**Background**

A contractor that keeps road and railway banks owns its mowers, drives them with its own crews and pays for every repair. Steep banks are still cut on foot with brushcutters. It needs a radio-controlled tracked slope mower with a flail head, whose operator stands on safe ground. The maker is a steel fabricator.

**Goals**

- Cut 1,150 mm wide, through grass, bramble and light scrub.
- Mow banks of up to 60 degrees, up and down and across. A winch rope from the top may hold the whole machine.
- Cut at least 150 mm outside its own tracks, on either side.
- Follow ground that tilts sideways by 8 degrees against the tracks.
- Travel at 6 km/h on the flat.
- Work for 2.5 hours at full power before it has to be refilled or recharged.
- Shut off the power and hold the machine when the radio link is lost, or when a button on the machine is pressed.
- Let the crew change the parts that wear in the cutting path on site, with hand tools.

**Constraints**

- The contractor's trailers have a bed of 3,200 x 1,500 mm, carry 1,100 kg, and have ramps that take tracks up to 1,300 mm over their outsides.
- Height at most 1,200 mm, to pass under branches.
- Wet grass, dust, mud and thrown stones; chaff must not choke the cooling.
- 300 machines a year, at a works cost of at most €25,000 each.
- Tooling for the whole machine may cost €60,000. The maker's lathe takes work up to 800 mm long.

## Design

## What a 60 degree bank asks

I plan for 940 kg: 790 for the carrier and about 150 for the head. Down a 60 degree bank that pulls with 940 x 9.81 x sin 60° = 8.0 kN. Tracks alone would need a friction coefficient of 1.73, so the rope is a real load case. It pulls on a 20 mm pin at the rear. With the pull in the middle between its two plates, the pin sees 8,000 x 61 / 4 / 785 = 155 MPa.

Across the bank, the height of the centre of gravity decides. I aim for 450 mm.

## Choices that shape the machine

| Question | Chosen | Alternative, and why it loses |
|---|---|---|
| Stance | Tracks that spread, 1,140 to 1,540 mm over all | Fixed at the ramps' 1,300 mm, the lugs stand 638 mm from the middle and the machine tips at 55°. Spread, they stand at 758 mm: 59° |
| Energy | 20 kW diesel with hydraulics | 13.5 kW for the rotor and 3 kW for travel make 41 kWh of battery in 2.5 h. At an assumed €400/kWh that is €16,500, two thirds of the works cost |
| Side reach | 400 mm by cylinder and 400 mm by hand | 150 mm outside the tracks needs 690 mm in all. The lift plates must fit between drawn-in tracks, which leaves one slide about 520 mm |
| Rotor drive | Motor above the rotor, three V-belts | A motor on the rotor's end stands out 205 mm; the belt cover stands out 85 mm |
| Hood | Vacuum-formed plastic | An injection mould of this size would use up the whole tooling budget |

## Tracks on sliding legs

Each track frame is a closed box of 4 and 5 mm plates. Two 60 x 6 mm tubes carry it and slide in 80 x 5 mm cross tubes through the main frame. Left and right tubes are staggered, so each slide can reach past the machine's middle. If one track carries the whole machine, shared equally by its slides, each sees 4.6 kN x 356 mm = 1.64 kNm at the middle of its bush. That is 131 MPa.

Ten rollers stand on each track, six outside and four inside. A grease tensioner sets the front idler. A 10 mm doubler under the motor's flange leads its moment into the box.

## Lifting and shifting the head

Two lift plates pivot on the frame. A 70 x 8 mm tube joins them, so that both cylinders carry a head that stands to one side. Between them, a carriage runs on two 40 mm chromed rails. The head's console slides along two 35 mm bars and is pinned every 100 mm.

The head hangs on one 60 mm pin and swings 10 degrees each way. A float valve lets it ride on its ground roller.

## A rotor longer than the lathe

The shaft is 1,231 mm long, and the lathe takes 800. I therefore buy ground 35 mm bar and weld on two short turned collars, which form the bearing shoulders and the seats of the 130 x 4 mm tube. The welded rotor is straightened, then balanced at 2,800 rpm with its hammers on, because their pull bows the tube.

Sixteen hammers at 70 mm pitch, each 100 mm wide, sweep 15 x 70 + 100 = 1,150 mm. Their tips run at 50 m/s.

## What each drive needs and has

| Drive | Needs | Has |
|---|---|---|
| Each sprocket | 8.0 kN x 0.1006 m / 2 = 402 Nm | 600 Nm, 735 at peak |
| Each track's spread | 3.7 kN, at a friction of 0.8 on level ground | 10.7 kN |
| Lift | About 1.4 kNm for head, carriage and lift frame | 2 x 10.7 kN x 0.126 m = 2.7 kNm at its worst angle |
| Side shift | Under 2 kN on a 60° side slope, before friction | 10.7 kN |
| Rotor | Set by the cut | 46 Nm, 57 at peak |

At 46 Nm and 2,800 rpm the rotor takes 13.5 kW. If a fifth is lost on the way, 17 kW leaves the engine. The remaining 3 kW climbs a 60 degree bank at about 1 km/h.

## Pieces and how they are made

At 300 a year, laser-cut and folded plate needs no tools of its own. Dies pay only for pieces that repeat.

| Pieces | Material | Process, and what it asks |
|---|---|---|
| Main frame, lift, carriage, console | S355 | Laser, fold, weld; cut holes place the cross tubes and bosses |
| Track frame sides, sprockets, head shell, liner | Wear steel 450 HB | Laser, and folding for the shell; the welded plates are thin enough to need no preheating |
| Slides, cross tubes | S355 | Sawn precision tube, with its bore used as bought |
| Shift rails | 42CrMo4, quenched and tempered | Sawn ground bar, tapped, hard-chromed |
| Rollers and idler wheels, 28 a machine | C45 | Forged with draft, then turned |
| Hammers, 16 a machine | 42CrMo4 | Forged, drilled, hardened, ground |
| Slide bushes, plugs, pads | Acetal | Turned |
| Pulleys | Cast iron | Cast, then machined |
| Hood | ASA, 3 mm | Vacuum-formed with drafted walls, then routed |
| Panels, screen | S235, DC01 | Laser, fold, powder coat |
| Roll hoop | S355 tube, 60 x 4 mm | Bent from one length |

Engine, pumps, motors, cylinders, valves, tracks, cooler and radio are bought, so the contractor can get spares from stock.

## Hoses, wires and the stop

Each track motor has its own pump, and the head has a third. A gear pump feeds the cylinders. The head's three hoses pass one lever-operated coupler and hang in a loose bow, long enough for lift and side travel. The track hoses have slack for the spread.

Two relays in series feed the controller's outputs and the fuel solenoid. The stop button and the radio receiver each open both. The engine then stops and springs apply the track brakes.

The hydraulic pump draws from the middle of the tank's floor, which stays covered at 60 degrees if the tank is at least half full.

## Building and servicing it

1. Weld the frame and pin in the spread cylinders.
2. Build each track unit, slide it in from the side and wind on its track.
3. Bolt the rails, with the carriage on them, between the lift plates, and pin the lift to the frame.
4. Lower in engine and pumps as one unit, then add valves, tanks and cooler.
5. Fit hoop, hood, panels and screen.
6. Swing the rotor into its housing from below, with its left end through a hole in the end plate, and hang the head on the hitch.

In service the hood opens by 130 degrees and the cooler's screen by 120. The fan reverses to blow chaff off. With the grease let out, the idler goes back 45 mm and the track comes off. The battery leaves through a window in the fuel tank's stand.

## Verdict on the brief

| Target | Verdict |
|---|---|
| Cut 1,150 mm | Met: 15 x 70 + 100 = 1,150 mm; bramble and light scrub are to be tried |
| 60° up and down | To be tested. The pin takes the 8.0 kN rope pull only at the rear, at 155 MPa; its steel, the rope's jerks, and the channel, screws and bumper behind it have to be worked out. Engine lubrication at that angle is open, and a question for the engine's maker |
| 60° across | Missed: it tips at about 59° with the head in the middle, and at about 53° with the head fully raised and fully downhill. The safe limit must be lower and found by test. For 60° the rope must pull from the uphill side: the carrier needs an eye on each side, abreast of the centre of gravity and no lower, high enough to keep the rope off the track and good for 8.0 kN, and its mounting has to be worked out |
| 150 mm outside the tracks | Met: 575 + 400 - 770 = 205 mm |
| Follow 8° | Met: 10° |
| 6 km/h | Met: 185 rpm x 0.632 m = 7.0 km/h |
| 2.5 h | Met by calculation on the level: 21.8 l gross at about 6 l/h gives some 3 h with air space. Missed nose down at 60°: the port in the tank's rear wall runs dry with about three quarters of the volume below it, so it needs a weighted pick-up on a flexible hose inside the tank, which follows the fuel to the lowest corner |
| Stop and hold | Provided by relays and spring brakes; the brakes' rating must be checked against 402 Nm a sprocket, and holding on a slope is to be tested |
| Wear parts on site | Met: hammers, counter-blades, liner and skids are bolted |
| Mud, stones and chaff | To be tested; the screen and the reversing fan are there to keep the cooler clear |
| Trailer bed and ramps | Met: about 2,800 x 1,300 mm with the head centred, on 3,200 x 1,500; 1,140 over the tracks, of 1,300 |
| 1,100 kg; 1,200 mm high | Mass not shown: 940 kg is the plan, and all pieces with full tanks must be added up. Height met: 1,050 mm |
| €25,000; €60,000 of tooling | Not costed: pieces, labour, dies and the hood's tool must be priced before release. Plate work, the formed hood and bought hydraulics serve both |

These weak spots stay open:

- Half the side reach is set by hand, with the engine stopped. The contractor has yet to say whether its crews can do this on level ground; if not, the bars need a cylinder.
- The belt cover keeps the cut about 100 mm away from a wall on the left. I still have to ask whether mowing such edges with the right side will do.
- Left to itself, the rotor would run on after the power is cut. A brake valve at its motor's outlet, ahead of the anti-cavitation valve, stops it; the supply's pressure holds this valve open while the head mows. The stopping time and the load on the belts have to be tested.
- With the head far to one side, hard jolts stress the shift rails to about 350 MPa, which would leave C45 little in hand. They are therefore of quenched and tempered 42CrMo4, which yields at 650 MPa or more; their fatigue under the chrome is still to be calculated.
- The hose bow is wide and can catch on brush, which is not solved. A sprung arm must carry it clear; its pivot, reach and spring have to be worked out, and tried over the full lift and side travel.
- Full track pull tilts the sprocket by an estimated 0.2 degrees, still to be tested.

The model that follows lacks the rope eyes, the fuel tank's pick-up and the arm for the hoses, and I won't release it until all three are in.

design.py (build123d, millimetres) builds the pieces and their assembly, and ends with product, the parts list, where each made piece names the folder of its shop programs. Part 1 of 6:

FILE: design.py
"""Radio-controlled tracked slope mower with a 1,150 mm flail head. It faces -x; side -1 is its left."""

import functools
import math

from build123d import *


SIDES = (-1, 1)
SIDE_NAME = {-1: "left", 1: "right"}
X, Y, Z = Vector(1, 0, 0), Vector(0, 1, 0), Vector(0, 0, 1)
CLEAR = {5: 5.5, 6: 6.6, 8: 9, 10: 11, 12: 13.5, 16: 17.5}  # clearance holes, ISO 273
PITCH = {3: 0.5, 4: 0.7, 5: 0.8, 6: 1, 8: 1.25, 10: 1.5, 12: 1.75, 14: 2, 16: 2, 20: 2.5}
WELD_GAP = 0.3  # on the diameter of a cut hole that a tube or pin is welded into
SEAT_N7 = 0.016  # mean interference of the outer rings that turn with their wheels

# ---------------------------------------------------------------- main frame
FRAME_IN, FRAME_T, FRAME_TOP = 284, 6, 312
FRAME_SIDE = [(-602, FRAME_TOP), (-602, 214, 20), (-532, 146, 20), (722, 146, 20), (860, 215, 20), (932, 218, 30), (932, 298, 30), (850, FRAME_TOP)]
FLOOR = [(-595, 300), (-595, 218), (-528, 155), (718, 155), (846, 219), (846, 300)]
FLOOR_T, GUARD_T = 4, 3
GUARD_SCREWS = [(x, y) for x in (-330, 110, 550) for y in (-225, 225)]
RAIL_T, RAIL_IN, RAIL_OUT, RAIL_FRONT = 8, 262, 349, -465  # the deck rails on top of the sides
DECK_Z, DECK_T = FRAME_TOP + RAIL_T, 5
POST_T, POST_SCREWS = 8, [(-462, 495), (-462, 575), (-424, 535)]
BUMPER, BUMPER_D, BUMPER_HALF = (890, 258), 60, 300
TOW_T, TOW_HALF, TOW_GAP, TOW_SCREW_Y, BOSS_D = 5, 150, 56, 120, 22
LUG_T, LUG_GAP, PIN_D = 8, 26, 20  # the forks of all cylinder eyes
CROSS_WALL_X = 70
AUX_HOSES = [(-440, 512), (-440, 558)]  # where two hoses pass the post
SHIFT_HOSES, COOLER_PORTS = (-55, 262), [(790, 40), (790, 140)]  # where hoses pass the front wall and the rear shelf

# ---------------------------------------------------------------- tracks and their spread
TRACK_Y, TRACK_W, SPREAD = 670, 200, 200
TRACK_BAND, TRACK_LUG, TRACK_CORD, TRACK_LINKS, TRACK_PITCH, TRACK_GUIDE = 22, 33, 8, 45, 79, 20
TRACK_CLEAR = 10  # the least room between the running track and its frame
FRONT_IDLER, REAR_IDLER, IDLER_R = (-665, 160), (695, 160), 105
SPROCKET, SPROCKET_T, SPROCKET_TEETH = (535, 385), 15, 8
SPROCKET_R = round(SPROCKET_TEETH * TRACK_PITCH / math.tau - TRACK_CORD, 1)
ROLLER_R, ROLLER_Z, ROLLER_PITCH = 75, 130, 158
ROLLER_X = [ROLLER_PITCH * (k - 2.5) for k in range(6)]
LONE_ROLLERS = (1, 4)  # ten rollers a track: these two have no partner on the inside
BEAM_HALF, BEAM_T, BEAM_BOTTOM, BEAM_TOP, BEAM_MIDDLE, BEAM_L, BEAM_NOSE_R = 23, 5, 88, 291, 15, 1140, 35
BEAM_LID, LID_T = [(-655, 194), (-404, 223), (-314, 286), (430, 286), (720, 184)], 4  # it falls away under the sprocket, and sheds the mud
BEAM_WEB_X, BEAM_TAB_Z, DOUBLER_T = (-30, 30), (148, 188), 10
ROLLER_BAR, BAR_SECTION, BAR_L, ROLLER_GUARD_L = (-440, 220), (35, 20), 620, 300
WHEEL_IN, WHEEL_W, HUB_W, HUB_D = 38, 34, 42, 62
WHEEL_BEARING, WHEEL_SEAT = (20, 47, 20.6), 6  # 3204-2RS, and where it starts in the hub
AXLE_D = 25
SLIDE_X, SLIDE_Z, SLIDE_D, SLIDE_WALL, SLIDE_L = {-1: (-280, 180), 1: (-190, 270)}, 250, 60, 6, 728
GUIDE_D, GUIDE_WALL, GUIDE_HALF = 80, 5, 345  # cold-drawn precision tube, as are the slides
BUSH_SCREWS_IN, PLUG_PIN_IN = (15, 35), 15  # two screws hold each slide bush, and a pin each plug
SPREAD_PIN_Y = 35
MOTOR_PCD, MOTOR_PILOT, HUB_PCD = 98, 72, 54
COVER_Y, COVER_T = 88, 3
COVER_SCREWS = [(65, 326), (355, 235), (501, 133), (631, 341)]
TENSION_WALL_X, TENSION_WALL_T, TENSION_BLOCK = -300, 10, (-700, -572, 45, 50)  # from, to, wide, high
TENSION_TRAVEL, TENSIONER_Z, TENSIONER_D, TENSIONER_L, TENSIONER_SPIGOT, TENSIONER_SEAT = (-10, 45), 168, 44, 220, 20, 26
GREASE_VALVE = (sum(ROLLER_X[:2]) / 2, TENSIONER_Z)  # in the gap between the first two rollers

# hydraulic cylinders 40/25 with eyes; their ends stop the spread and the lift
RAM_BORE, RAM_ROD, RAM_TUBE, RAM_EYE, RAM_EYE_W, RAM_NECK, RAM_FRONT = 40, 25, 50, 40, 25, 24, 339
RAM_PORTS = {"spread": (46, 274), "lift": (74, 274)}  # from the base eye
SPREAD_CLOSED, LIFT_CLOSED, LIFT_STROKE = 375, 420, 100

# ---------------------------------------------------------------- lift, side shift and hitch
LIFT_PIVOT, LIFT_HORN, LIFT_BASE, HORN_BOSS_L = (-527, 248), (-742, 386), (-235, 388), 20
ARM_IN, ARM_T, LIFT_RAM_Y, PIVOT_D, PIVOT_BOSS_D = 299, 10, 322, 25, 50
TORSION_TUBE, TORSION_D, TORSION_WALL = (-800, 286), 70, 8  # between the lift plates, under the chin
SHIFT, SHIFT_TRAVEL, OFFSET_TRAVEL = 70, 400, 400
RAIL_X, RAIL_Z, RAIL_D, SLEEVE_D = -877, (160, 290), 40, 60
ARM_FRONT, ARM_NOSE_Z, ARM_CHAMFER = RAIL_X - 27, (128, 322), 1
SLEEVE_HALF = ARM_IN - SHIFT_TRAVEL / 2
SHIFT_RAM, SHIFT_FLANGE, SHIFT_SCREW, RIB_Y, RIB_T, RIB_TAB = (-879, 225), 52, 18, -89, 12, 50
CARRIAGE_X, CARRIAGE_T, CARRIAGE_Z, CARRIAGE_DEEP = RAIL_X - SLEEVE_D / 2 - 8, 8, (113, 337), 60
HITCH_X, HITCH_Z, HITCH_D = -957, (160, 305), 35
CHEEK_OUT, CHEEK_T = 115, 10
HITCH_IN = CHEEK_OUT + OFFSET_TRAVEL / 2
CONSOLE_X, CONSOLE_T, CONSOLE_WEB_X = -1040, 10, -990
LOCK_Y, LOCK_Z, LOCK_HOLE, OFFSET_STEP = 68, 327, 12.2, 100  # a pin sets the head along the upper bar
PENDULUM_Z, PENDULUM_D, PENDULUM_L, PENDULUM_SWING, PEG_R, PEG_D = 373, 60, 70, 10, 108, 30
PENDULUM_BUSH, PENDULUM_BOSS_D = (65, 30), 80  # outside and length of each bush
SLIDE_PADS, PAD_D, PAD_SPIGOT = [(side * 90, 272) for side in SIDES], 50, 16  # y, z
STAY_TOP, STAY_END, SHOULDER_L = (125, 472), (562, 300), 10  # y, z of each stay's two screws, and their shoulders
STAY_RATE, STAY_FREE = 28, {-1: 409, 1: 444}  # the left stay is set tighter, and carries the weight of the head's drive

# ---------------------------------------------------------------- flail head, about its own middle
HEAD_IN, END_T, SHELL_T = 585, 6, 3
SHELL = [(-1774, 212), (-1774, 263), (-1605, 243), (-1495, 390), (-1245, 390), (-1059.5, 268), (-1059.5, 150)]
ROTOR_SWING = 16  # it is swung into the housing by so many degrees
ROTOR, TIP_R, ROTOR_D, ROTOR_WALL, ROTOR_HALF, SHAFT_D = (-1370, 200), 170, 130, 4, 580, 35
ROTOR_BEARING, HOUSING_D, HOUSING_L, HOUSING_SEAT, HOUSING_PCD = (35, 72, 28), 110, 57, 14, 92  # BS2-2207-2RS
BEARING_FLOAT = 2  # the right bearing stands off its shoulder, and has no circlip
HAMMERS, HAMMER_PITCH, HAMMER_W, HAMMER_EYE_W, HAMMER_R, HAMMER_BUSH_D = 16, 70, 100, 40, 92, 20
BELT_ANGLE, BELT_CENTRES, PULLEY_D, PULLEY_W, PULLEY_Y, BELT_PITCH = 56, 295, 140, 50, -610, 15
END_WASHER_T = 8  # they clamp the pulleys and the rotor's inner rings, and take countersunk screws
BELT_COVER = [(-105, -40), (-38, -108), (335, -108), (405, -40), (405, 40), (335, 108), (-38, 108), (-105, 40)]  # along and across the belts
BELT_COVER_H, BELT_COVER_SCREWS = 85, [(0, 126), (305, 126), (20, -126), (240, -126)]
BELT_PEEP, DEFLECTOR, DEFLECTOR_ANGLE = (90, 42), (84, 88, 3), 25  # a hole in the front wall; long, wide and thick
MOTOR_PLATE_SCREWS = [(BELT_CENTRES + u, v) for u in (-32, 32) for v in (-88, 88)]
BEARING_PLATE_PCD, SAE_A = 170, (82.55, 106.4)
GROUND_ROLLER, GROUND_ROLLER_D, GROUND_ROLLER_HALF, GROUND_BEARING = (-1125, 60), 120, 515, (25, 52, 23)  # BS2-2205-2RS
ROLLER_PIVOT, ROLLER_ARM, ROLLER_ANGLES = (-1212, 100), 56, (30, 8, 52)  # the height is set by a second bolt, in one of three holes
SKID_PIVOT, SKID_ARM, SKID_ANGLES = (-1272, 66), 281, (171.6, 165.7, 177.5)
FLAP_ROD, FLAP_ROD_D, FLAPS, FLAP_PITCH = (-1702, 212), 16, 12, 97
BLADE_Y, LINER_SCREWS = (-435, -145, 145, 435), [(x, y) for x in (-1462, -1398) for y in (-400, 400)]
BRIDGE_HALF, BRIDGE_TOP, BRIDGE_WALLS = 195, 414, (-1058, -1150)
LIFT_EYE = (-1388, 422)

# ---------------------------------------------------------------- engine bay
CRANK_Z, BELL_X, BELL_D, BELL_BORE, ADAPTER_T, ADAPTER_SPIGOT, SAE_B = 470, 20, 310, 258, 15, 3, (101.6, 146)
MOUNT_X, MOUNT_Y, MOUNT_H, MOUNT_SCREW = (45, 330), 215, 30, 40  # on both sides of the power unit's centre of mass, x 163
TANK_L, TANK_HALF, TANK_H, TANK_T, TANK_FOOT_Y = 260, 165, 280, 2, 184
TANK_SCREWS = [(x, side * TANK_FOOT_Y) for x in (-100, 100) for side in SIDES]
OIL_TANK_X, FUEL_TANK_X = -570, -200
STAND_HALF, STAND_Z, STAND_T, STAND_SCREW = 248, 623, 5, (105, 272)
STAND_WINDOWS = {-1: (70, 440), 1: (92, 598)}  # half width and top; the battery comes out through the right one
INSTRUMENTS = [(-15, -224), (-15, 224), (75, -224), (75, 224)]  # display, receiver, key switch and starter relays, on the stand
VALVE_AT, BATTERY_AT, FILTER_AT = (-300, -165), (-200, 150), (-400, 165)
BOX_AT, BOX_SIZE, BOARD_HOLES = (-200, 512), (190, 120, 44), [(way * x, y) for way in SIDES for x, y in ((42, -39), (66, 0), (42, 39))]
CONTROLLER_Z = 700
RADIATOR_X, RADIATOR_HALF, RADIATOR_Z, RADIATOR_FOOT = (735, 857), 218, (345, 938), (795, 240)
FOOT_BUFFER, TOP_BUFFER, TOP_BUFFERS = (40, 30, 23), (30, 20, 20), [(760, side * 25) for side in SIDES]  # across, high and stud of the radiator's rubber mounts
OVERFLOW_X, OVERFLOW_D = 720, 8
SHROUD_X, FAN_Z, FAN_D = 650, 650, 380
FOOT_SCREW = 31  # from the middle of each instrument and of the warning lamp
SHELF_HOLE, SHROUD_HOLE, PAN_HOLE = 40, 38, 44  # take the grommets of the oil and coolant hoses
RETURN_D, RETURN_Z, RETURN_HOLE, FILTER_HOLE = 26, 173, 30, 38  # the return hose, DN 19, and its run over the floor; holes for its G3/4 socket and under the filter

# ---------------------------------------------------------------- hoop, panels and screen
HOOP_D, HOOP_WALL, HOOP_R, HOOP_HALF, HOOP_FOOT_T = 60, 4, 120, 315, 10
HOOP = [(45, DECK_Z + HOOP_FOOT_T), (45, 476), (400, 600), (400, 1020)]  # x, z of each leg's corners
HOOP_SCREWS = [(-6, 320), (96, 320)]
PANEL_X, PANEL_Y, PANEL_T, PANEL_KNEE, PANEL_TOP = (440, 634), 308.5, 3, 845, (211, 956.5)
PANEL_WINDOW, PANEL_SCREWS, TAB_SCREWS = (467, 605, 547), [(456, 334), (618, 334)], [(520, 803), (565, 803)]
TAB_T, STRAP_T, STRAP_SCREWS, TAIL_LAMP = 6, 5, [(x, y) for x in (555, 615) for y in (-85, 85)], (285, 758)
SCREEN = [(862, 346), (918, 346), (1002, 1015), (862, 1015), (862, 950)]
SCREEN_T, SCREEN_ROUND, SCREEN_WINDOW = 2.5, 30, 192
REFLECTORS, REFLECTOR_D = [(side * 158, 204) for side in SIDES], 60  # across and up the screen
SCREEN_HINGE_Z, SCREEN_LATCH_Z, SCREEN_SEAM, SCREEN_SWING = (402, 832), (497, 759), 858, 120
CHIN_Z, CHIN_T, CHIN = 525, 3, [(-662, 262), (-712, 262), (-793, 50)]
HOOD_PIN, HOOD_SWING, HINGE_LUG_T = (350, 1000), 130, 12  # open, the hood leans past its centre
HOOD_FOOT_AT, HOOD_LATCH_Y, HOOD_GRIP = (-608, 256), 213, 18


# ---------------------------------------------------------------- hood
HOOD_WALL = 3
HOOD_REAR, HOOD_HEM, HOOD_FOOT = 362, 548, 480  # the trimmed rear and lower edges; the foot of the forming tool
HOOD_HALF, HOOD_TAPER, HOOD_DRAFT = 284, 0.018, 0.052  # half width at x = 0, z = 800; its growth to the rear and downward
HOOD_ROWS = [  # x, shoulder z, top edge y, top edge z, crown z
    (-860, 770, 170, 796, 806),
    (-650, 842, 172, 878, 888),
    (-440, 862, 175, 920, 930),
    (-230, 872, 178, 942, 951),
    (-20, 880, 182, 954, 962),
    (190, 886, 186, 960, 967),
    (400, 890, 190, 962, 969),
]
NOSE_X, NOSE_Z, NOSE_LEAN, NOSE_SWEEP = -812, 600, 0.24, 0.38  # the V-shaped nose: its point, lean and sweep
NOSE_ROUND, HOOD_EDGE = 260, 36
PAD_RISE, RAMP, BLEND = 8, 24, 24
HOOD_PAD = [(-590, 400), (460, 400), (460, 884), (-232, 863)]  # the raised panel round arch and vent
HOOD_ARCH = {  # the lower edge of each flank; the right one clears the silencer
    -1: [(-680, 538), (-410, 606), (-300, 692), (20, 712), (180, 566), (340, 630), (380, 700)],
    1: [(-680, 540), (-300, 566), (215, 806), (380, 812)],
}
SIDE_VENT = [(-262, 735), (12, 752), (128, 828), (-160, 814)]
HOOD_DECK_Z = 980  # the flat that takes hinges and intake
HOOD_DECK = [(-150, 84, 950), (-10, 112, HOOD_DECK_Z), (460, 148, HOOD_DECK_Z)]  # x, half width, z
SPINE = [  # x and z of the middle line under the raised spine, the spine's rise, its half width and the run of its ramps
    (-769, 705, -4, 14, 36), (-762, 735, 2, 21, 36), (-755, 765, 7, 28, 36), (-747, 800, 9, 33, 36), (-737, 832, 9, 37, 38), (-718, 860, 9, 42, 44),
    (-686, 877, 9, 49, 54), (-650, 886, 9, 56, 60), (-545, 910, 9, 70, 62), (-440, 928, 9, 80, 62), (-230, 949, 9, 94, 62), (40, 961, 8, 100, 62),
]
SPINE_BROW = 7  # the row where the spine leaves the nose
FLARE_ROWS = [(490, 16, 0), (596, 16, 0.1), (606, 14, 0.2), (615, 10, 0.3), (644, -5, 0.4)]  # z, how far the lip of the nose stands out, and the slope of its wall
NOSE_VENT = [(128, 648), (208, 680), (220, 750), (138, 736)]  # y, z
NOSE_SLOT = [(-14, 770), (14, 770), (24, 806), (-24, 806)]
NOSE_HEM = [(92, 568), (120, 596), (240, 596), (281, 540)]  # y, z of the nose's lower edge
LAMP_Y, LAMP_Z, LAMP_SUNK, LAMP_UP = 140, 790, 10, 22  # the middle of each lamp's ledge, its depth, and the lamp's height over it
HOOD_HINGE_Y, HOOD_SCREWS, INTAKE = 115, (290, 322), (45, 70)


# ---------------------------------------------------------------- sketching and placing
def outline(points, radius=0):
    """A face through corners (x, y) or (x, y, radius); radius rounds those that name none."""
    corners = [(Vector(p[0], p[1]), p[2] if len(p) > 2 else radius) for p in points]
    if sum((a[0].cross(b[0])).Z for a, b in zip(corners, corners[1:] + corners[:1])) < 0:
        corners.reverse()
    ends, edges = [], []
    for (a, _), (b, r), (c, _) in zip(corners[-1:] + corners[:-1], corners, corners[1:] + corners[:1]):
        back, on = (a - b).normalized(), (c - b).normalized()
        half = math.acos(max(-1, back.dot(on))) / 2
        r = r if back.dot(on) > -0.9999 else 0
        leg = r / math.tan(half)
        ends.append((b + back * leg, b + (back + on).normalized() * (r / math.sin(half) - r) if r else None, b + on * leg))
    for (start, middle, end), after in zip(ends, ends[1:] + ends[:1]):
        if middle is not None:
            edges.append(Edge.make_three_point_arc(start, middle, end))
        if (after[0] - end).length > 1e-6:
            edges.append(Edge.make_line(end, after[0]))
    return Face(Wire(edges))


def inset_corners(points, by):
    """The corners of an anticlockwise polygon whose sides are moved inward."""
    out = []
    for a, b, c in zip(points[-1:] + points[:-1], points, points[1:] + points[:1]):
        m, n = (Vector(p[1] - q[1], q[0] - p[0]).normalized() for p, q in ((a, b), (b, c)))
        shift = (m + n) * (by / (1 + m.dot(n)))
        out.append((b[0] + shift.X, b[1] + shift.Y))
    return out


def strip(points, t, radius):
    """The section of bent sheet along a middle line; each bend has the inside radius, or its corner's own."""
    spots = [Vector(p[0], p[1]) for p in points]
    normals = [Z.cross(b - a).normalized() for a, b in zip(spots, spots[1:])]
    faces = {1: [], -1: []}
    for p, spot, m, n in zip(points, spots, normals[:1] + normals, normals + normals[-1:]):
        turn, r = m.cross(n).Z, p[2] if len(p) > 2 else radius
        for way, row in faces.items():
            corner = spot + (m + n) * (way * t / 2 / (1 + m.dot(n)))
            row.append((corner.X, corner.Y, 0 if abs(turn) < 1e-9 else r + t * (turn * way < 0)))
    return outline(faces[1] + faces[-1][::-1])


def flange(a, b, legs, t, radius, plane=Plane.XY):
    """Bends a flange on the edge a to b of an anticlockwise sheet that lies on the plane. legs: (degrees up, straight length)."""
    points, heading, run = [Vector(-1, t / 2)], 0, 1
    for angle, length in legs:
        tangent = (radius + t / 2) * math.tan(math.radians(abs(angle)) / 2)
        points.append(points[-1] + X.rotate(Axis.Z, heading) * (run + tangent))
        heading, run = heading + angle, tangent + length
    points.append(points[-1] + X.rotate(Axis.Z, heading) * run)
    edge = Vector(*b) - Vector(*a)
    end = plane.location * Location(Plane(Vector(*b), x_dir=edge.cross(Z), z_dir=-edge))
    add(end * Solid.extrude(strip([(p.X, p.Y) for p in points], t, radius), Z * edge.length))


def wrap(circles):
    """The closed line round circles (x, y, radius) that are listed anticlockwise."""
    normals, edges = [], []
    for a, b in zip(circles, circles[1:] + circles[:1]):
        run = Vector(b[0] - a[0], b[1] - a[1])
        normals.append(math.degrees(math.atan2(run.Y, run.X) - math.acos((a[2] - b[2]) / run.length)))
    for a, b, come, go in zip(circles, circles[1:] + circles[:1], normals[-1:] + normals[:-1], normals):
        turn = (go - come) % 360
        edges.append(Edge.make_three_point_arc(*(polar(a[2], come + turn * f, a) for f in (0, 0.5, 1))))
        edges.append(Edge.make_line(polar(a[2], go, a), polar(b[2], go, b)))
    return Wire(edges)


def polar(r, degrees, about=(0, 0)):
    return (about[0] + r * math.cos(math.radians(degrees)), about[1] + r * math.sin(math.radians(degrees)))


def ring_of(count, pcd, about=(0, 0), first=0):
    return [polar(pcd / 2, first + 360 * k / count, about) for k in range(count)]


def holes(d, points):
    with Locations(*[tuple(p) for p in points]):
        Circle(d / 2, mode=Mode.SUBTRACT)


def mesh_slots(corners, size, pitch, keep_clear=()):
    """The wires of a field of slots inside a convex anticlockwise polygon."""
    w, h = size
    inside = lambda x, y: all((b[0] - a[0]) * (y - a[1]) >= (b[1] - a[1]) * (x - a[0]) for a, b in zip(corners, corners[1:] + corners[:1]))
    xs, ys = zip(*corners)
    columns = range(math.floor(min(xs) / pitch[0]), math.ceil(max(xs) / pitch[0]) + 1)
    rows = range(math.floor(min(ys) / pitch[1]) - 1, math.ceil(max(ys) / pitch[1]) + 1)
    middles = [(i * pitch[0], (j + i % 2 / 2) * pitch[1]) for i in columns for j in rows]
    slots = [[(x - w / 2, y - h / 2), (x + w / 2, y - h / 2), (x + w / 2, y + h / 2), (x - w / 2, y + h / 2)] for x, y in middles if all(math.dist((x, y), p) > h / 2 + 12 for p in keep_clear)]
    return [Wire.make_polygon(slot) for slot in slots if all(inside(*p) for p in slot)]


def turned(profile):
    """Revolves (radius, z) corners about z."""
    with BuildPart() as piece:
        with BuildSketch(Plane.XZ):
            add(outline(profile))
        revolve(axis=Axis.Z)
    return piece.part


def sleeve(bore, d, length, edge=0):
    """A ring on z = 0, with chamfers if an edge is given."""
    a, b = bore / 2, d / 2
    if not edge:
        return turned([(a, 0), (b, 0), (b, length), (a, length)])
    return turned([(a, edge), (a + edge, 0), (b - edge, 0), (b, edge), (b, length - edge), (b - edge, length), (a + edge, length), (a, length - edge)])


def block(x, y, z, round_by=0, mode=Mode.ADD):
    """Adds a box between the limits x, y and z; round_by rounds its four longest edges."""
    (x0, x1), (y0, y1), (z0, z1) = sorted(x), sorted(y), sorted(z)
    box = Solid.make_box(x1 - x0, y1 - y0, z1 - z0, Plane((x0, y0, z0)))
    add(box.fillet(round_by, box.edges().sort_by(SortBy.LENGTH)[-4:]) if round_by else box, mode=mode)


def rod(start, end, d, mode=Mode.ADD):
    way = Vector(end) - Vector(start)
    add(Solid.make_cylinder(d / 2, way.length, Plane(start, z_dir=way)), mode=mode)


def tap_holes(taps):
    """Cuts a bought unit's tapped holes: (size, mouth, way in, depth)."""
    for d, mouth, way, depth in taps:
        rod(mouth, Vector(mouth) + way * depth, d, Mode.SUBTRACT)


def at(x=0, y=0, z=0):
    return Location((x, y, z))


def aim(point, way, across=None):
    """A place whose z points along way."""
    return Location(Plane(point, x_dir=across or (Y if abs(Vector(way).X) > 0.9 else X - Vector(way) * Vector(way).X), z_dir=way))


def flank(side, inner, t, middle=0):
    """A plate drawn in x and z, standing between inner and inner + t on that side of the middle."""
    return Location(Plane.XZ.offset(-(middle + side * inner + t * (side > 0))))


def across(x, y=0):
    """A plate drawn in y and z, standing behind x."""
    return at(0, y) * Location(Plane.YZ.offset(x))


def xz(point, y):
    return Vector(point[0], y, point[1])


# ---------------------------------------------------------------- standard parts
HEX = {5: (8, 3.5), 6: (10, 4), 8: (13, 5.3), 10: (16, 6.4), 12: (18, 7.5), 14: (21, 8.8), 16: (24, 10)}  # across flats, head height
NUT = {5: (4.7, 6.2), 6: (5.2, 7), 8: (6.8, 9.2), 10: (8.4, 11.4), 12: (10.8, 14.4), 14: (12.8, 17)}  # ISO 7040: hexagon's height, whole height
WELD_NUT = {8: (14, 6.5, 10.5)}  # DIN 929: across flats, height, hole in the sheet
BUTTON = {5: (9.5, 2.75), 6: (10.5, 3.3)}
COUNTERSUNK = {8: (17.92, 5), 10: (22.4, 6)}  # ISO 10642: across the head, across the key's flats


def shank(d, length):
    return [(0, -length), (d / 2 - 0.6, -length), (d / 2, 0.6 - length), (d / 2, 0)]


@functools.cache
def make_bolt(d, length):
    """ISO 4017."""
    flats, head = HEX[d]
    with BuildPart() as bolt:
        with BuildSketch():
            RegularPolygon(flats / 2, 6, major_radius=False)
        extrude(amount=head)
        add(turned(shank(d, length) + [(0, 0)]))
    return bolt.part


@functools.cache
def make_socket_screw(d, length, button=False):
    """ISO 4762, or with a button head ISO 7380."""
    wide, high = BUTTON[d] if button else ({3: 5.5, 4: 7, 5: 8.5, 6: 10, 8: 13, 10: 16, 12: 18, 20: 30}[d], d)
    head = [(wide / 2, 0), (wide / 2, 0.2 * high), (0.4 * wide, 0.65 * high), (0.23 * wide, high)] if button else [(wide / 2, 0), (wide / 2, high)]
    with BuildPart() as screw:
        add(turned(shank(d, length) + head + [(0, high)]))
        with BuildSketch(Plane.XY.offset(high)):
            RegularPolygon(d * (0.3 if button else 0.4), 6, major_radius=False)
        extrude(amount=-high / 2, mode=Mode.SUBTRACT)
    return screw.part


def make_countersunk_screw(d, length):
    """ISO 10642."""
    wide, key = COUNTERSUNK[d]
    with BuildPart() as screw:
        add(turned(shank(d, length)[:-1] + [(d / 2, (d - wide) / 2), (wide / 2, 0), (0, 0)]))
        with BuildSketch():
            RegularPolygon(key / 2, 6, major_radius=False)
        extrude(amount=-0.4 * d, mode=Mode.SUBTRACT)
    return screw.part


@functools.cache
def make_nut(d):
    """ISO 7040 up to M14; M20 is ISO 4032."""
    flats, (hexagon, high) = (HEX[d][0], NUT[d]) if d in NUT else (30, (18, 18))
    with BuildPart() as nut:
        with BuildSketch():
            RegularPolygon(flats / 2, 6, major_radius=False)
        extrude(amount=hexagon)
        Cylinder(0.45 * flats, high, align=(Align.CENTER, Align.CENTER, Align.MIN))
        Cylinder(d / 2, 2 * high, mode=Mode.SUBTRACT)
    return nut.part


@functools.cache
def make_weld_nut(d):
    flats, high, hole = WELD_NUT[d]
    with BuildPart() as nut:
        with BuildSketch():
            RegularPolygon(flats / 2, 6, major_radius=False)
        extrude(amount=high)
        rod((0, 0, -0.9), (0, 0, 0), hole - 0.1)  # the pilot
        rod((0, 0, -1), (0, 0, high), d, Mode.SUBTRACT)
    return nut.part


CIRCLIP = {  # by shaft or bore: groove, its width, the ring's thickness, width, lug, plier hole, gap, grams
    20: (19, 1.3, 1.2, 2.6, 4, 2, 3.6, 1.308),
    25: (23.9, 1.3, 1.2, 3, 4.4, 2, 4.2, 1.838),
    47: (49.5, 1.85, 1.75, 4.4, 6.4, 2.5, 7.3, 6.481),
    52: (55, 2.15, 2, 4.7, 6.7, 2.5, 7.6, 8.768),
    72: (75, 2.65, 2.5, 6.4, 7.8, 3, 9.6, 20.066),
}


@functools.cache
def make_shaft_circlip(d):
    """DIN 471, as it sits in its groove."""
    groove, _, t, width, lug, hole, gap, _ = CIRCLIP[d]
    inner, aside = groove / 2, gap / 2 + hole
    with BuildPart() as ring:
        with BuildSketch() as flat:
            with Locations((0, 0.2 * width)):
                Circle(inner + 0.8 * width)
            with Locations((-aside, -0.6 * inner), (aside, -0.6 * inner)):
                Rectangle(2 * hole, inner + lug, align=(Align.CENTER, Align.MAX))
            Circle(inner + lug, mode=Mode.INTERSECT)
            Circle(inner, mode=Mode.SUBTRACT)
            Rectangle(gap, inner + 2 * lug, align=(Align.CENTER, Align.MAX), mode=Mode.SUBTRACT)
            fillet(flat.vertices(), 0.15 * width)
            holes(hole, [(way * aside, -math.sqrt((inner + lug - hole) ** 2 - aside**2)) for way in SIDES])
        extrude(amount=t)
    return ring.part


@functools.cache
def make_bore_circlip(d):
    """DIN 472, as it sits in its groove."""
    groove, _, t, width, lug, hole, gap, _ = CIRCLIP[d]
    outer = groove / 2
    reach, aside = outer - lug + hole, gap / 2 + hole
    turn = math.asin(aside / reach)
    with BuildPart() as ring:
        with BuildSketch() as flat:
            Circle(outer + width)
            holes(groove - 1.6 * width, [(0, -0.2 * width)])
            with Locations(Rot(0, 0, math.degrees(turn)) * Pos(-gap / 4, -outer)):
                Rectangle(2 * hole + gap / 2, 2 * lug)
            mirror(about=Plane.YZ)
            Circle(outer, mode=Mode.INTERSECT)
            Rectangle(gap, groove, align=(Align.CENTER, Align.MAX), mode=Mode.SUBTRACT)
            fillet(flat.vertices(), 0.2 * width)
            holes(hole, [(way * aside, -reach * math.cos(turn)) for way in SIDES])
        extrude(amount=t)
    return ring.part


def make_inner_ring(bore, d, width):
    return sleeve(bore, bore + 0.3 * (d - bore), width, 0.6)


def make_outer_ring(bore, d, width):
    """With the rolling elements and their seals, which lie below its faces."""
    a, b = bore / 2 + 0.15 * (d - bore) + 0.05, d / 2 - 0.16 * (d - bore)
    return turned([(a, 0.6), (b, 0.6), (b, 0), (d / 2 - 0.8, 0), (d / 2, 0.8), (d / 2, width - 0.8), (d / 2 - 0.8, width), (b, width), (b, width - 0.6), (a, width - 0.6)])


def make_shaft_seal(bore, d):
    a, b = bore / 2, d / 2
    return turned([(a, 0), (b, 0), (b, 7), (b - 2.5, 7), (b - 2.5, 2), (a + 2.5, 2), (a + 2.5, 6), (a, 6)])


def make_grommet(bore, hole, t):
    a, b = bore / 2, hole / 2
    return turned([(a, -2), (b + 2, -2), (b + 2, 0), (b, 0), (b, t), (b + 2, t), (b + 2, t + 2), (a, t + 2)])


def make_shoulder_screw(d, thread, head):
    """ISO 7379: a thread d, so long, under a shoulder 2 wider."""
    r, end = d / 2, -SHOULDER_L - thread
    with BuildPart() as screw:
        add(turned([(0, end), (r - 1, end), (r, end + 1), (r, -SHOULDER_L), (r + 1, -SHOULDER_L), (r + 1, 0), (r + 4, 0), (r + 4, head), (0, head)]))
        with BuildSketch(Plane.XY.offset(head)):
            RegularPolygon((r + 1) / 2, 6, major_radius=False)
        extrude(amount=-head / 2, mode=Mode.SUBTRACT)
    return screw.part


def make_spring_pin():
    """ISO 8752, 8 in diameter, as long as a slide is thick."""
    with BuildPart() as pin:
        with Locations((0, 0, -SLIDE_D / 2)):
            Cylinder(4, SLIDE_D)
            chamfer(pin.edges().filter_by(GeomType.CIRCLE), 1.8, 0.75)
            Cylinder(2.5, SLIDE_D, mode=Mode.SUBTRACT)
        block((-0.48, 0.48), (-8, 0), (-SLIDE_D, 0), mode=Mode.SUBTRACT)
    return pin.part


def make_detent_pin(grip):
    """With its ring upright; the shoulder bears on z = 0. The sprung ball near its tip is left undrawn"""
    tip = -grip - 12.5
    with BuildPart() as pin:
        add(turned([(0, tip), (4.2, tip), (6, tip + 1.8), (6, 0), (8.5, 0), (8.5, 3), (0, 3)]))
        block((-3, 3), (-5, 5), (3, 14))
        with Locations(Location((0, 0, 25.5), (90, 0, 0))):
            Torus(14.85, 1.15)
    return pin.part


def make_set_screw(d, length):
    with BuildPart() as screw:
        add(turned(shank(d, length) + [(0, 0)]))
        with BuildSketch():
            RegularPolygon(d / 4, 6, major_radius=False)
        extrude(amount=-d / 2, mode=Mode.SUBTRACT)
    return screw.part


def make_stud(d, length):
    """Self-clinching; its head lies flush in the sheet's face z = 0."""
    return turned([(r, -z) for r, z in shank(d, length)] + [(0, 0)])


def make_key(w, h, length):
    """DIN 6885 A."""
    with BuildPart() as key:
        with BuildSketch():
            SlotOverall(length, w)
        extrude(amount=h)
    return key.part


def make_pin(d, grip, groove, head):
    """A headed pin with a groove for its circlip; the head bears on z = 0."""
    r, end, g = d / 2 - 0.03, -grip - 0.3, groove / 2
    return turned([(0, 5), (head / 2 - 1, 5), (head / 2, 4), (head / 2, 0), (r, 0), (r, end), (g, end), (g, end - 1.3), (r, end - 1.3), (r, end - 4), (r - 1, end - 5), (0, end - 5)])


def ram_eye(x, way):
    rod((x, -RAM_EYE_W / 2, 0), (x, RAM_EYE_W / 2, 0), RAM_EYE)
    block((x, x + way * RAM_NECK), (-RAM_EYE_W / 2, RAM_EYE_W / 2), (-16, 16))
    rod((x, -RAM_EYE_W, 0), (x, RAM_EYE_W, 0), PIN_D + 0.2, Mode.SUBTRACT)


@functools.cache
def make_ram_barrel(stroke, ports):
    floor = ports[0] - 4
    with BuildPart() as barrel:
        rod((RAM_NECK, 0, 0), (RAM_FRONT, 0, 0), RAM_TUBE)
        for x in ports:  # G1/4
            rod((x, 0, 0), (x, 0, 35), 21)
            rod((x, 0, 23), (x, 0, 35), 13.2, Mode.SUBTRACT)
        rod((floor, 0, 0), (floor + 32 + stroke, 0, 0), RAM_BORE, Mode.SUBTRACT)
        rod((floor, 0, 0), (RAM_FRONT, 0, 0), RAM_ROD + 0.1, Mode.SUBTRACT)
        ram_eye(0, 1)
    return barrel.part


@functools.cache
def make_ram_rod(closed, ports):
    floor = ports[0] - 4
    with BuildPart() as ram:
        rod((floor, 0, 0), (floor + 32, 0, 0), RAM_BORE - 0.1)
        rod((floor, 0, 0), (closed - RAM_NECK + 2, 0, 0), RAM_ROD)
        ram_eye(closed, -1)
    return ram.part


# ---------------------------------------------------------------- main frame
def make_frame_side():
    with BuildPart() as side:
        with BuildSketch():
            add(outline(FRAME_SIDE))
            holes(GUIDE_D + WELD_GAP, [(x, SLIDE_Z) for xs in SLIDE_X.values() for x in xs])
            holes(BUMPER_D + WELD_GAP, [BUMPER])
            holes(PIVOT_D + 0.2, [LIFT_PIVOT])
            with Locations((-30, SLIDE_Z)):  # the spread cylinder with its ports and hose
                SlotOverall(128, 60, mode=Mode.SUBTRACT)
        extrude(amount=FRAME_T)
    return side.part


def make_floor_pan():
    with BuildPart() as pan:
        with BuildSketch(Plane.XZ):
            add(strip(FLOOR, FLOOR_T, 8))
        extrude(amount=FRAME_IN, both=True)
        with BuildSketch(Plane.XY.offset(FLOOR[2][1])):
            add(outline([(-300, -200), (520, -200), (520, 200), (-300, 200)], 30))
            with Locations(*GUARD_SCREWS):
                Circle(WELD_NUT[8][2] / 2)
        extrude(amount=FLOOR_T, both=True, mode=Mode.SUBTRACT)
        rod((FLOOR[0][0] - FLOOR_T, *SHIFT_HOSES), (FLOOR[0][0] + FLOOR_T, *SHIFT_HOSES), PAN_HOLE, Mode.SUBTRACT)
    return pan.part


def make_belly_guard():
    with BuildPart() as guard:
        with BuildSketch():
            add(outline(inset_corners([GUARD_SCREWS[k] for k in (0, 4, 5, 1)], -20), 20))
            holes(CLEAR[8], GUARD_SCREWS)
            holes(30, [(400, 0)])  # under the sump's drain plug
        extrude(amount=GUARD_T)
    return guard.part


STAND_FEET = [(FUEL_TANK_X + way * STAND_SCREW[0], STAND_SCREW[1]) for way in SIDES]


def make_deck_rail():
    tabs = [p for x in MOUNT_X for p in ((x - 70, RAIL_IN, 10), (x - 54, MOUNT_Y - 30, 15), (x + 54, MOUNT_Y - 30, 15), (x + 70, RAIL_IN, 10))]
    with BuildPart() as rail:
        with BuildSketch():
            add(outline([(RAIL_FRONT, RAIL_IN), *tabs, (846, RAIL_IN, 5), (846, 298, 10), (660, RAIL_OUT, 40), (RAIL_FRONT, RAIL_OUT)]))
            holes(CLEAR[12], HOOP_SCREWS)
            holes(8, PANEL_SCREWS + STAND_FEET + [(x + way * MOUNT_SCREW, MOUNT_Y) for x in MOUNT_X for way in SIDES])
        extrude(amount=RAIL_T)
    return rail.part


VALVE_SCREWS = [(VALVE_AT[0] + x, VALVE_AT[1] + y) for x in (-105, 105) for y in (-35, 35)]
RIM_EAR, STRAP_FOOT = 104, (18, 84)  # from the battery's middle
RIM_SCREWS = [(BATTERY_AT[0] + way * RIM_EAR, BATTERY_AT[1]) for way in SIDES]
STRAP_FEET = [(BATTERY_AT[0] + way * STRAP_FOOT[0], BATTERY_AT[1] + STRAP_FOOT[1]) for way in SIDES]
FILTER_SCREWS = [(FILTER_AT[0], FILTER_AT[1] + y) for y in (-48, 48)]
DECK_NUTS = [(OIL_TANK_X + x, y) for x, y in TANK_SCREWS] + VALVE_SCREWS + RIM_SCREWS + STRAP_FEET + FILTER_SCREWS
RADIATOR_SCREWS = [(RADIATOR_FOOT[0], side * RADIATOR_FOOT[1]) for side in SIDES]


def make_front_deck():
    with BuildPart() as deck:
        with BuildSketch():
            half = [(-704, 205, 15), (-596, FRAME_IN), (-60, FRAME_IN)]
            add(outline([(x, -y, *r) for x, y, *r in half] + half[::-1]))
            add(outline([(-420, -75), (-100, -75), (-100, 75), (-420, 75)], 20), mode=Mode.SUBTRACT)  # hoses go down here
            add(outline([(-660, -120), (-480, -120), (-480, 120), (-660, 120)], 20), mode=Mode.SUBTRACT)
            holes(WELD_NUT[8][2], DECK_NUTS)
            holes(FILTER_HOLE, [FILTER_AT])
            holes(CLEAR[10], [(x, side * y) for x, y in STAND_FEET for side in SIDES])  # clear the tips of the stand's bolts
        extrude(amount=DECK_T)
    return deck.part


def make_rear_shelf():
    with BuildPart() as shelf:
        with BuildSketch():
            add(outline([(745, -FRAME_IN), (838, -FRAME_IN), (838, FRAME_IN), (745, FRAME_IN)]))
            holes(WELD_NUT[8][2], RADIATOR_SCREWS)
            holes(SHELF_HOLE, COOLER_PORTS)
        extrude(amount=DECK_T)
    return shelf.part


def make_cross_wall():
    with BuildPart() as wall:
        with BuildSketch():
            add(outline([(-FRAME_IN, 190), (FRAME_IN, 190), (FRAME_IN, 296), (-FRAME_IN, 296)]))
        extrude(amount=FRAME_T)
    return wall.part


def make_anchor_lug():
    """Takes the base eyes of both spread cylinders; its wings lead their push into the frame's sides."""
    half = [(-26, SPREAD_PIN_Y + 22, 20), (36, SPREAD_PIN_Y + 22, 6), (36, FRAME_IN), (CROSS_WALL_X, FRAME_IN)]
    with BuildPart() as lug:
        with BuildSketch():
            add(outline([(x, -y, *r) for x, y, *r in half] + half[::-1]))
            holes(PIN_D + 0.2, [(0, side * SPREAD_PIN_Y) for side in SIDES])
        extrude(amount=LUG_T)
    return lug.part


def make_lift_saddle():
    """Props the deck rail under the lift lugs, on two guide tubes."""
    tubes = [(SLIDE_X[side][0], SLIDE_Z) for side in SIDES]
    front, rear = tubes[0][0] - 45, tubes[1][0] + 45
    with BuildPart() as saddle:
        with BuildSketch():
            add(outline([(front, 272), (rear, 272), (rear, FRAME_TOP), (front, FRAME_TOP)]))
            holes(GUIDE_D + 0.2, tubes)
        extrude(amount=LUG_T)
    return saddle.part


def make_hoop_gusset():
    """Props the deck rail under the hoop's foot."""
    y = FRAME_IN + FRAME_T
    with BuildPart() as gusset:
        with BuildSketch():
            add(outline([(y, FRAME_TOP), (y, 232), (y + 10, 232), (GUIDE_HALF, FRAME_TOP - 10), (GUIDE_HALF, FRAME_TOP)]))
        extrude(amount=LUG_T)
    return gusset.part


def make_lift_lug():
    x, z = LIFT_BASE
    with BuildPart() as lug:
        with BuildSketch():
            add(outline([(x - 21, DECK_Z), (x + 75, DECK_Z), (x + 14, z + 22, 20), (x - 21, z + 22, 20)]))
            holes(PIN_D + 0.2, [LIFT_BASE])
        extrude(amount=LUG_T)
    return lug.part


def make_post():
    """The outer cheek of a lift pivot, and the stand of a coupler block."""
    with BuildPart() as post:
        with BuildSketch():
            add(outline([(-572, 205, 35), (-470, 205, 30), (-400, 300, 10), (-400, DECK_Z + 6, 4), (-520, 335, 30), (-520, 470, 20), (-402, 470, 10), (-402, 600, 10), (-486, 600, 10), (-500, 520, 30), (-572, 480, 30)]))
            holes(PIVOT_D + 0.2, [LIFT_PIVOT])
            holes(CLEAR[8], POST_SCREWS)
            holes(22, AUX_HOSES)
        extrude(amount=POST_T)
    return post.part


def make_tube(d, wall, length):
    with BuildPart() as tube:
        with BuildSketch():
            Circle(d / 2)
            Circle(d / 2 - wall, mode=Mode.SUBTRACT)
        extrude(amount=length / 2, both=True)
    return tube.part


def make_guide_tube():
    with BuildPart() as tube:
        add(make_tube(GUIDE_D, GUIDE_WALL, 2 * GUIDE_HALF))
        for z in BUSH_SCREWS_IN:
            rod((0, 0, GUIDE_HALF - z), (GUIDE_D, 0, GUIDE_HALF - z), 8, Mode.SUBTRACT)
    return tube.part


def make_bumper_plug():
    r, bore = BUMPER_D / 2, BUMPER_D / 2 - 5 + 0.3
    return turned([(0, 0), (bore - 3, 0), (bore - 3, -18), (bore - 1, -18), (bore, -15), (bore, 0), (r, 0), (r, 4, 2), (0, 4)])


def make_bumper():
    with BuildPart() as bumper:
        add(make_tube(BUMPER_D, 5, 2 * BUMPER_HALF))
        for side in SIDES:
            rod((-BUMPER_D, 0, side * TOW_SCREW_Y), (BUMPER_D, 0, side * TOW_SCREW_Y), BOSS_D, Mode.SUBTRACT)
    return bumper.part


def make_tow_channel():
    z = (TOW_GAP + TOW_T) / 2
    with BuildPart() as channel:
        with BuildSketch(Plane.XZ):
            add(strip([(62, z), (TOW_T / 2, z), (TOW_T / 2, -z), (62, -z)], TOW_T, TOW_T))
        extrude(amount=TOW_HALF, both=True)
        rod((38, 0, -50), (38, 0, 50), PIN_D + 0.5, Mode.SUBTRACT)
        for side in SIDES:
            rod((0, side * TOW_SCREW_Y, 0), (TOW_T, side * TOW_SCREW_Y, 0), CLEAR[10], Mode.SUBTRACT)
    return channel.part


def make_tow_pin():
    return make_pin(PIN_D, TOW_GAP + 2 * TOW_T, 19, 28)


def make_cylinder_pin():
    return make_pin(PIN_D, LUG_GAP + 2 * LUG_T, 19, 28)


HORN_GRIP, LINCH_D = LUG_GAP + ARM_T + HORN_BOSS_L, 6
LINCH_Z, LINCH_HOLE, LINCH_EDGE = -HORN_GRIP - LINCH_D / 2 - 0.5, LINCH_D + 0.5, 8  # the cross hole, and how far it is from the pin's end


def horn_pin_blank():
    r, end = PIN_D / 2 - 0.03, LINCH_Z - LINCH_EDGE
    return turned([(0, 5), (13, 5), (14, 4), (14, 0), (r, 0), (r, end + 1), (r - 1, end), (0, end)])


def make_horn_pin():
    with BuildPart() as pin:
        add(horn_pin_blank())
        rod((0, -PIN_D, LINCH_Z), (0, PIN_D, LINCH_Z), LINCH_HOLE, Mode.SUBTRACT)
    return pin.part


def make_linch_pin():
    """DIN 11023, along z. Its sprung ring, which shuts round the end of the pin that it locks, is drawn lying on that end"""
    wire = 1.5
    with BuildPart() as pin:
        add(turned([(0, -24), (2, -24), (LINCH_D / 2, -21), (LINCH_D / 2, 18), (0, 18)]))
        block((-LINCH_D / 2, LINCH_EDGE + 3 * wire), (-5, 5), (PIN_D / 2, 22), 2)
        with Locations(Location((LINCH_EDGE + wire + 0.2, 0, -1), (0, 90, 0))):
            Torus(19, wire)
    return pin.part


def make_slide_bush():
    a, b = SLIDE_D / 2 + 0.25, GUIDE_D / 2 - GUIDE_WALL - 0.15
    with BuildPart() as bush:
        add(turned([(a, -69), (a + 1, -70), (b - 1, -70), (b, -67), (b, 0), (GUIDE_D / 2, 0), (GUIDE_D / 2, 7), (GUIDE_D / 2 - 1, 8), (a + 1, 8), (a, 7)]))
        for z in BUSH_SCREWS_IN:
            rod((0, 0, -z), (GUIDE_D, 0, -z), 8.5, Mode.SUBTRACT)
    return bush.part


# ---------------------------------------------------------------- track unit, drawn in x and z; its own z points outward
TRACK_WHEELS = [(*FRONT_IDLER, IDLER_R), (*REAR_IDLER, IDLER_R), (*SPROCKET, SPROCKET_R)]
SPROCKET_PHASE = 68  # the tooth that stands in the middle of the wrap


def track_line(out):
    return wrap([(x, z, r + out) for x, z, r in TRACK_WHEELS])


def make_track():
    cord, half = track_line(TRACK_CORD), TRACK_W / 2
    top = polar(SPROCKET_R + TRACK_CORD, SPROCKET_PHASE, SPROCKET)
    start = cord.param_at_point(top)

    def stations(phase):
        for k in range(TRACK_LINKS):
            s = (start + (k + phase) / TRACK_LINKS) % 1
            along = cord.tangent_at(s)
            yield Location(Plane(cord.position_at(s), x_dir=along, z_dir=along.cross(Z)))

    lugs = {}
    for way in SIDES:  # two staggered rows of swept lugs
        with BuildPart() as lug:
            with BuildSketch(Plane.XY.offset(TRACK_BAND - TRACK_CORD - 5)):
                add(outline([(x, way * y) for x, y in ((-6, 15), (28, 15), (18, half - 1), (-24, half - 1))]))
            with BuildSketch(Plane.XY.offset(TRACK_BAND - TRACK_CORD + TRACK_LUG)):
                add(outline([(x, way * y) for x, y in ((5, 24), (16, 24), (4, half - 12), (-8, half - 12))]))
            loft(ruled=True)
        lugs[way] = lug.part
    with BuildPart() as guides:
        with BuildSketch(Plane.XZ):
            add(outline([(-17, -4), (17, -4), (8, -TRACK_CORD - TRACK_GUIDE), (-8, -TRACK_CORD - TRACK_GUIDE)]))
        extrude(amount=WHEEL_IN - 4, both=True)
        Box(50, 30, 100, mode=Mode.SUBTRACT)
    window = Solid.make_box(44, 24, 50, Plane((-22, -12, -22)))
    with BuildPart() as track:
        with BuildSketch():
            add(Face(track_line(TRACK_BAND), [track_line(-0.5)]))  # the wheels press 0.5 into the rubber
        extrude(amount=half, both=True)
        add([place * lugs[way] for way in SIDES for place in stations(0.5 + way / 4)] + [place * tooth for place in stations(0.5) for tooth in guides.solids()])
        add([place * window for place in stations(0)], mode=Mode.SUBTRACT)
        split(bisect_by=Plane.ZX, keep=Keep.TOP)  # the lugs that it stands on are pressed flat
    return track.part


def inside_guides():
    """The room that the track's guide horns leave for the frame."""
    return Face(track_line(-TRACK_GUIDE - TRACK_CLEAR))


def motor_holes():
    holes(MOTOR_PILOT + 0.3, [SPROCKET])
    holes(CLEAR[10], ring_of(4, MOTOR_PCD, SPROCKET, 45))


TOWER_EDGE = [(384, BEAM_TOP, 60), (500, 470)]


def track_plate(side, outer):
    """A side of the box beam. The inner one carries the motor; the outer one leaves the sprocket free and carries the cover."""
    (x, z), nose = FRONT_IDLER, BEAM_NOSE_R
    tower = [(800, 358), (618, 358, 12), (596, BEAM_TOP, 30)] if outer else [(800, 470), *TOWER_EDGE[::-1]]
    ear = [(125, BEAM_TOP, 20), (92, 350, 20), (38, 350, 20), (5, BEAM_TOP, 20)] if outer else []
    front = [(-316, BEAM_TOP, 30), (-400, 230, 40), (ROLLER_BAR[0], 230, 40), (x - nose, z + nose - 2, 30), (x - nose, z - nose + 7, 30), (BEAM_MIDDLE - BEAM_L / 2 - 15, BEAM_BOTTOM, 60)]
    with BuildPart() as plate:
        with BuildSketch():
            add(outline([(800, BEAM_BOTTOM), *tower, *ear, *front]))
            add(inside_guides(), mode=Mode.INTERSECT)
            holes(AXLE_D + 0.3, [(x, ROLLER_Z) for x in ROLLER_X] + [REAR_IDLER])
            holes(SLIDE_D + WELD_GAP, [(x, SLIDE_Z) for x in SLIDE_X[side]])
            with Locations((x + sum(TENSION_TRAVEL) / 2, z)):
                SlotCenterToCenter(TENSION_TRAVEL[1] - TENSION_TRAVEL[0], AXLE_D + 0.6, mode=Mode.SUBTRACT)
            for middle, t in [(TENSION_WALL_X + TENSION_WALL_T / 2, TENSION_WALL_T)] + [(x, BEAM_T) for x in BEAM_WEB_X]:
                with Locations((middle, sum(BEAM_TAB_Z) / 2)):  # the tabs of wall and webs are welded from outside
                    Rectangle(t + WELD_GAP, BEAM_TAB_Z[1] - BEAM_TAB_Z[0] + WELD_GAP, mode=Mode.SUBTRACT)
            if outer:
                holes(16, [GREASE_VALVE])
            else:
                motor_holes()
        extrude(amount=BEAM_T)
    return plate.part


def make_left_inner_plate():
    return track_plate(-1, False)

def make_left_outer_plate():
    return track_plate(-1, True)


def make_right_inner_plate():
    return track_plate(1, False)


def make_right_outer_plate():
    return track_plate(1, True)


def make_beam_floor():
    with BuildPart() as floor:
        with BuildSketch():
            Rectangle(BEAM_L, 2 * BEAM_HALF)
        extrude(amount=BEAM_T)
    return floor.part


def make_beam_lid():
    with BuildPart() as lid:
        with BuildSketch(Plane.XZ):
            add(strip(BEAM_LID, LID_T, 8))
        extrude(amount=BEAM_HALF, both=True)
    return lid.part


def beam_wall(top):
    """Stands on the beam's floor, with a tab through each side."""
    (low, high), out = BEAM_TAB_Z, BEAM_HALF + BEAM_T
    half = [(BEAM_HALF, BEAM_BOTTOM + BEAM_T), (BEAM_HALF, low), (out, low), (out, high), (BEAM_HALF, high), (BEAM_HALF, top)]
    return outline(half + [(-y, z) for y, z in half[::-1]])


def make_beam_web():
    """Two of them lead the spread cylinder's push from the rod lugs into the box."""
    with BuildPart() as web:
        with BuildSketch():
            add(beam_wall(BEAM_LID[2][1] - LID_T / 2))
        extrude(amount=BEAM_T)
    return web.part


def make_motor_doubler():
    """Carries the motor's moment down to the beam's lid and floor; its tongue passes between roller and idler."""
    with BuildPart() as doubler:
        with BuildSketch():
            add(outline([(482, BEAM_BOTTOM + 6, 10), (578, BEAM_BOTTOM + 6, 10), (578, 215, 80), (640, 275, 60), (700, 290), (700, 470), (510, 470), (400, BEAM_TOP, 20), (400, 225, 20), (482, 195, 60)]))
            add(inside_guides(), mode=Mode.INTERSECT)
            motor_holes()
        extrude(amount=DOUBLER_T)
    return doubler.part


def make_guide_skid():
    with BuildPart() as skid:
        with BuildSketch():
            add(outline([(-560, 0), (-500, -26, 60), (500, -26, 60), (560, 0)]))
        extrude(amount=12)
    return skid.part


def make_tension_wall():
    with BuildPart() as wall:
        with BuildSketch():
            add(beam_wall(210))
            holes(TENSIONER_SPIGOT + 0.5, [(0, TENSIONER_Z)])
        extrude(amount=TENSION_WALL_T)
    return wall.part


def make_tension_block():
    front, rear, wide, high = TENSION_BLOCK
    x, up, r = FRONT_IDLER[0], TENSIONER_Z - FRONT_IDLER[1], (TENSIONER_SPIGOT + 0.5) / 2
    with BuildPart() as slide:
        block((front - x, rear - x), (-wide / 2, wide / 2), (-high / 2, high / 2))
        rod((0, -wide, 0), (0, wide, 0), AXLE_D - 0.02, Mode.SUBTRACT)
        add(aim((rear - x, 0, up), -X) * turned([(0, 0), (r, 0), (r, TENSIONER_SEAT), (0, TENSIONER_SEAT + 0.6 * r)]), mode=Mode.SUBTRACT)
        rod((0, 0, 0), (front - x, 0, 0), 8, Mode.SUBTRACT)  # a set screw locks the axle
    return slide.part


TENSIONER_TAPS = [(10, (TENSIONER_D / 2 - 1, 0, TENSION_WALL_X - GREASE_VALVE[0]), -X, 12)]


def make_track_tensioner():
    """Grease pushes its ram out to set the track; a nitrogen spring behind the grease lets the idler give way. Its foot bears on z = 0."""
    r, spigot, reach = TENSIONER_D / 2, TENSIONER_SPIGOT / 2, TENSION_WALL_X - TENSION_BLOCK[1]
    with BuildPart() as unit:
        add(turned([
            (0, -9), (spigot - 1, -9), (spigot, -8), (spigot, 0), (r - 1, 0), (r, 1), (r, TENSIONER_L - 1), (r - 1, TENSIONER_L), (16, TENSIONER_L), (16, reach),
            (spigot, reach), (spigot, reach + 22), (spigot - 2, reach + 24), (0, reach + 24)]))
        block((r - 1, r), (-r, r), (0, 32), mode=Mode.SUBTRACT)
        tap_holes(TENSIONER_TAPS)
    return unit.part


def make_grease_valve():
    """A nipple on a bleed screw: it is greased to tighten the track, and undone a turn to slacken it."""
    with BuildPart() as valve:
        add(turned([(0, -9), (4.4, -9), (5, -8.4), (5, 0), (7, 0), (7, 52), (2.4, 52), (2.4, 55), (3.25, 56.5), (3.25, 58), (2, 60), (0, 60)]))
        with BuildSketch(Plane.XY.offset(40)):
            RegularPolygon(7.5, 6, major_radius=False)
        extrude(amount=10)
    return valve.part


def bar_tube(length):
    w, h = BAR_SECTION
    with BuildPart() as bar:
        with BuildSketch(Plane.YZ):
            RectangleRounded(w, h, 4)
            RectangleRounded(w - 4, h - 4, 2, mode=Mode.SUBTRACT)
        extrude(amount=length)
    return bar.part


def make_roller_bar():
    """Stiffens the beam over the rollers."""
    return bar_tube(BAR_L)


def make_roller_guard():
    """Doubles the bar's front half, which meets the brush first."""
    return bar_tube(ROLLER_GUARD_L)


def make_slide():
    z = PLUG_PIN_IN - SLIDE_L / 2
    with BuildPart() as slide:
        add(make_tube(SLIDE_D, SLIDE_WALL, SLIDE_L))
        rod((-SLIDE_D, 0, z), (SLIDE_D, 0, z), 8, Mode.SUBTRACT)
    return slide.part
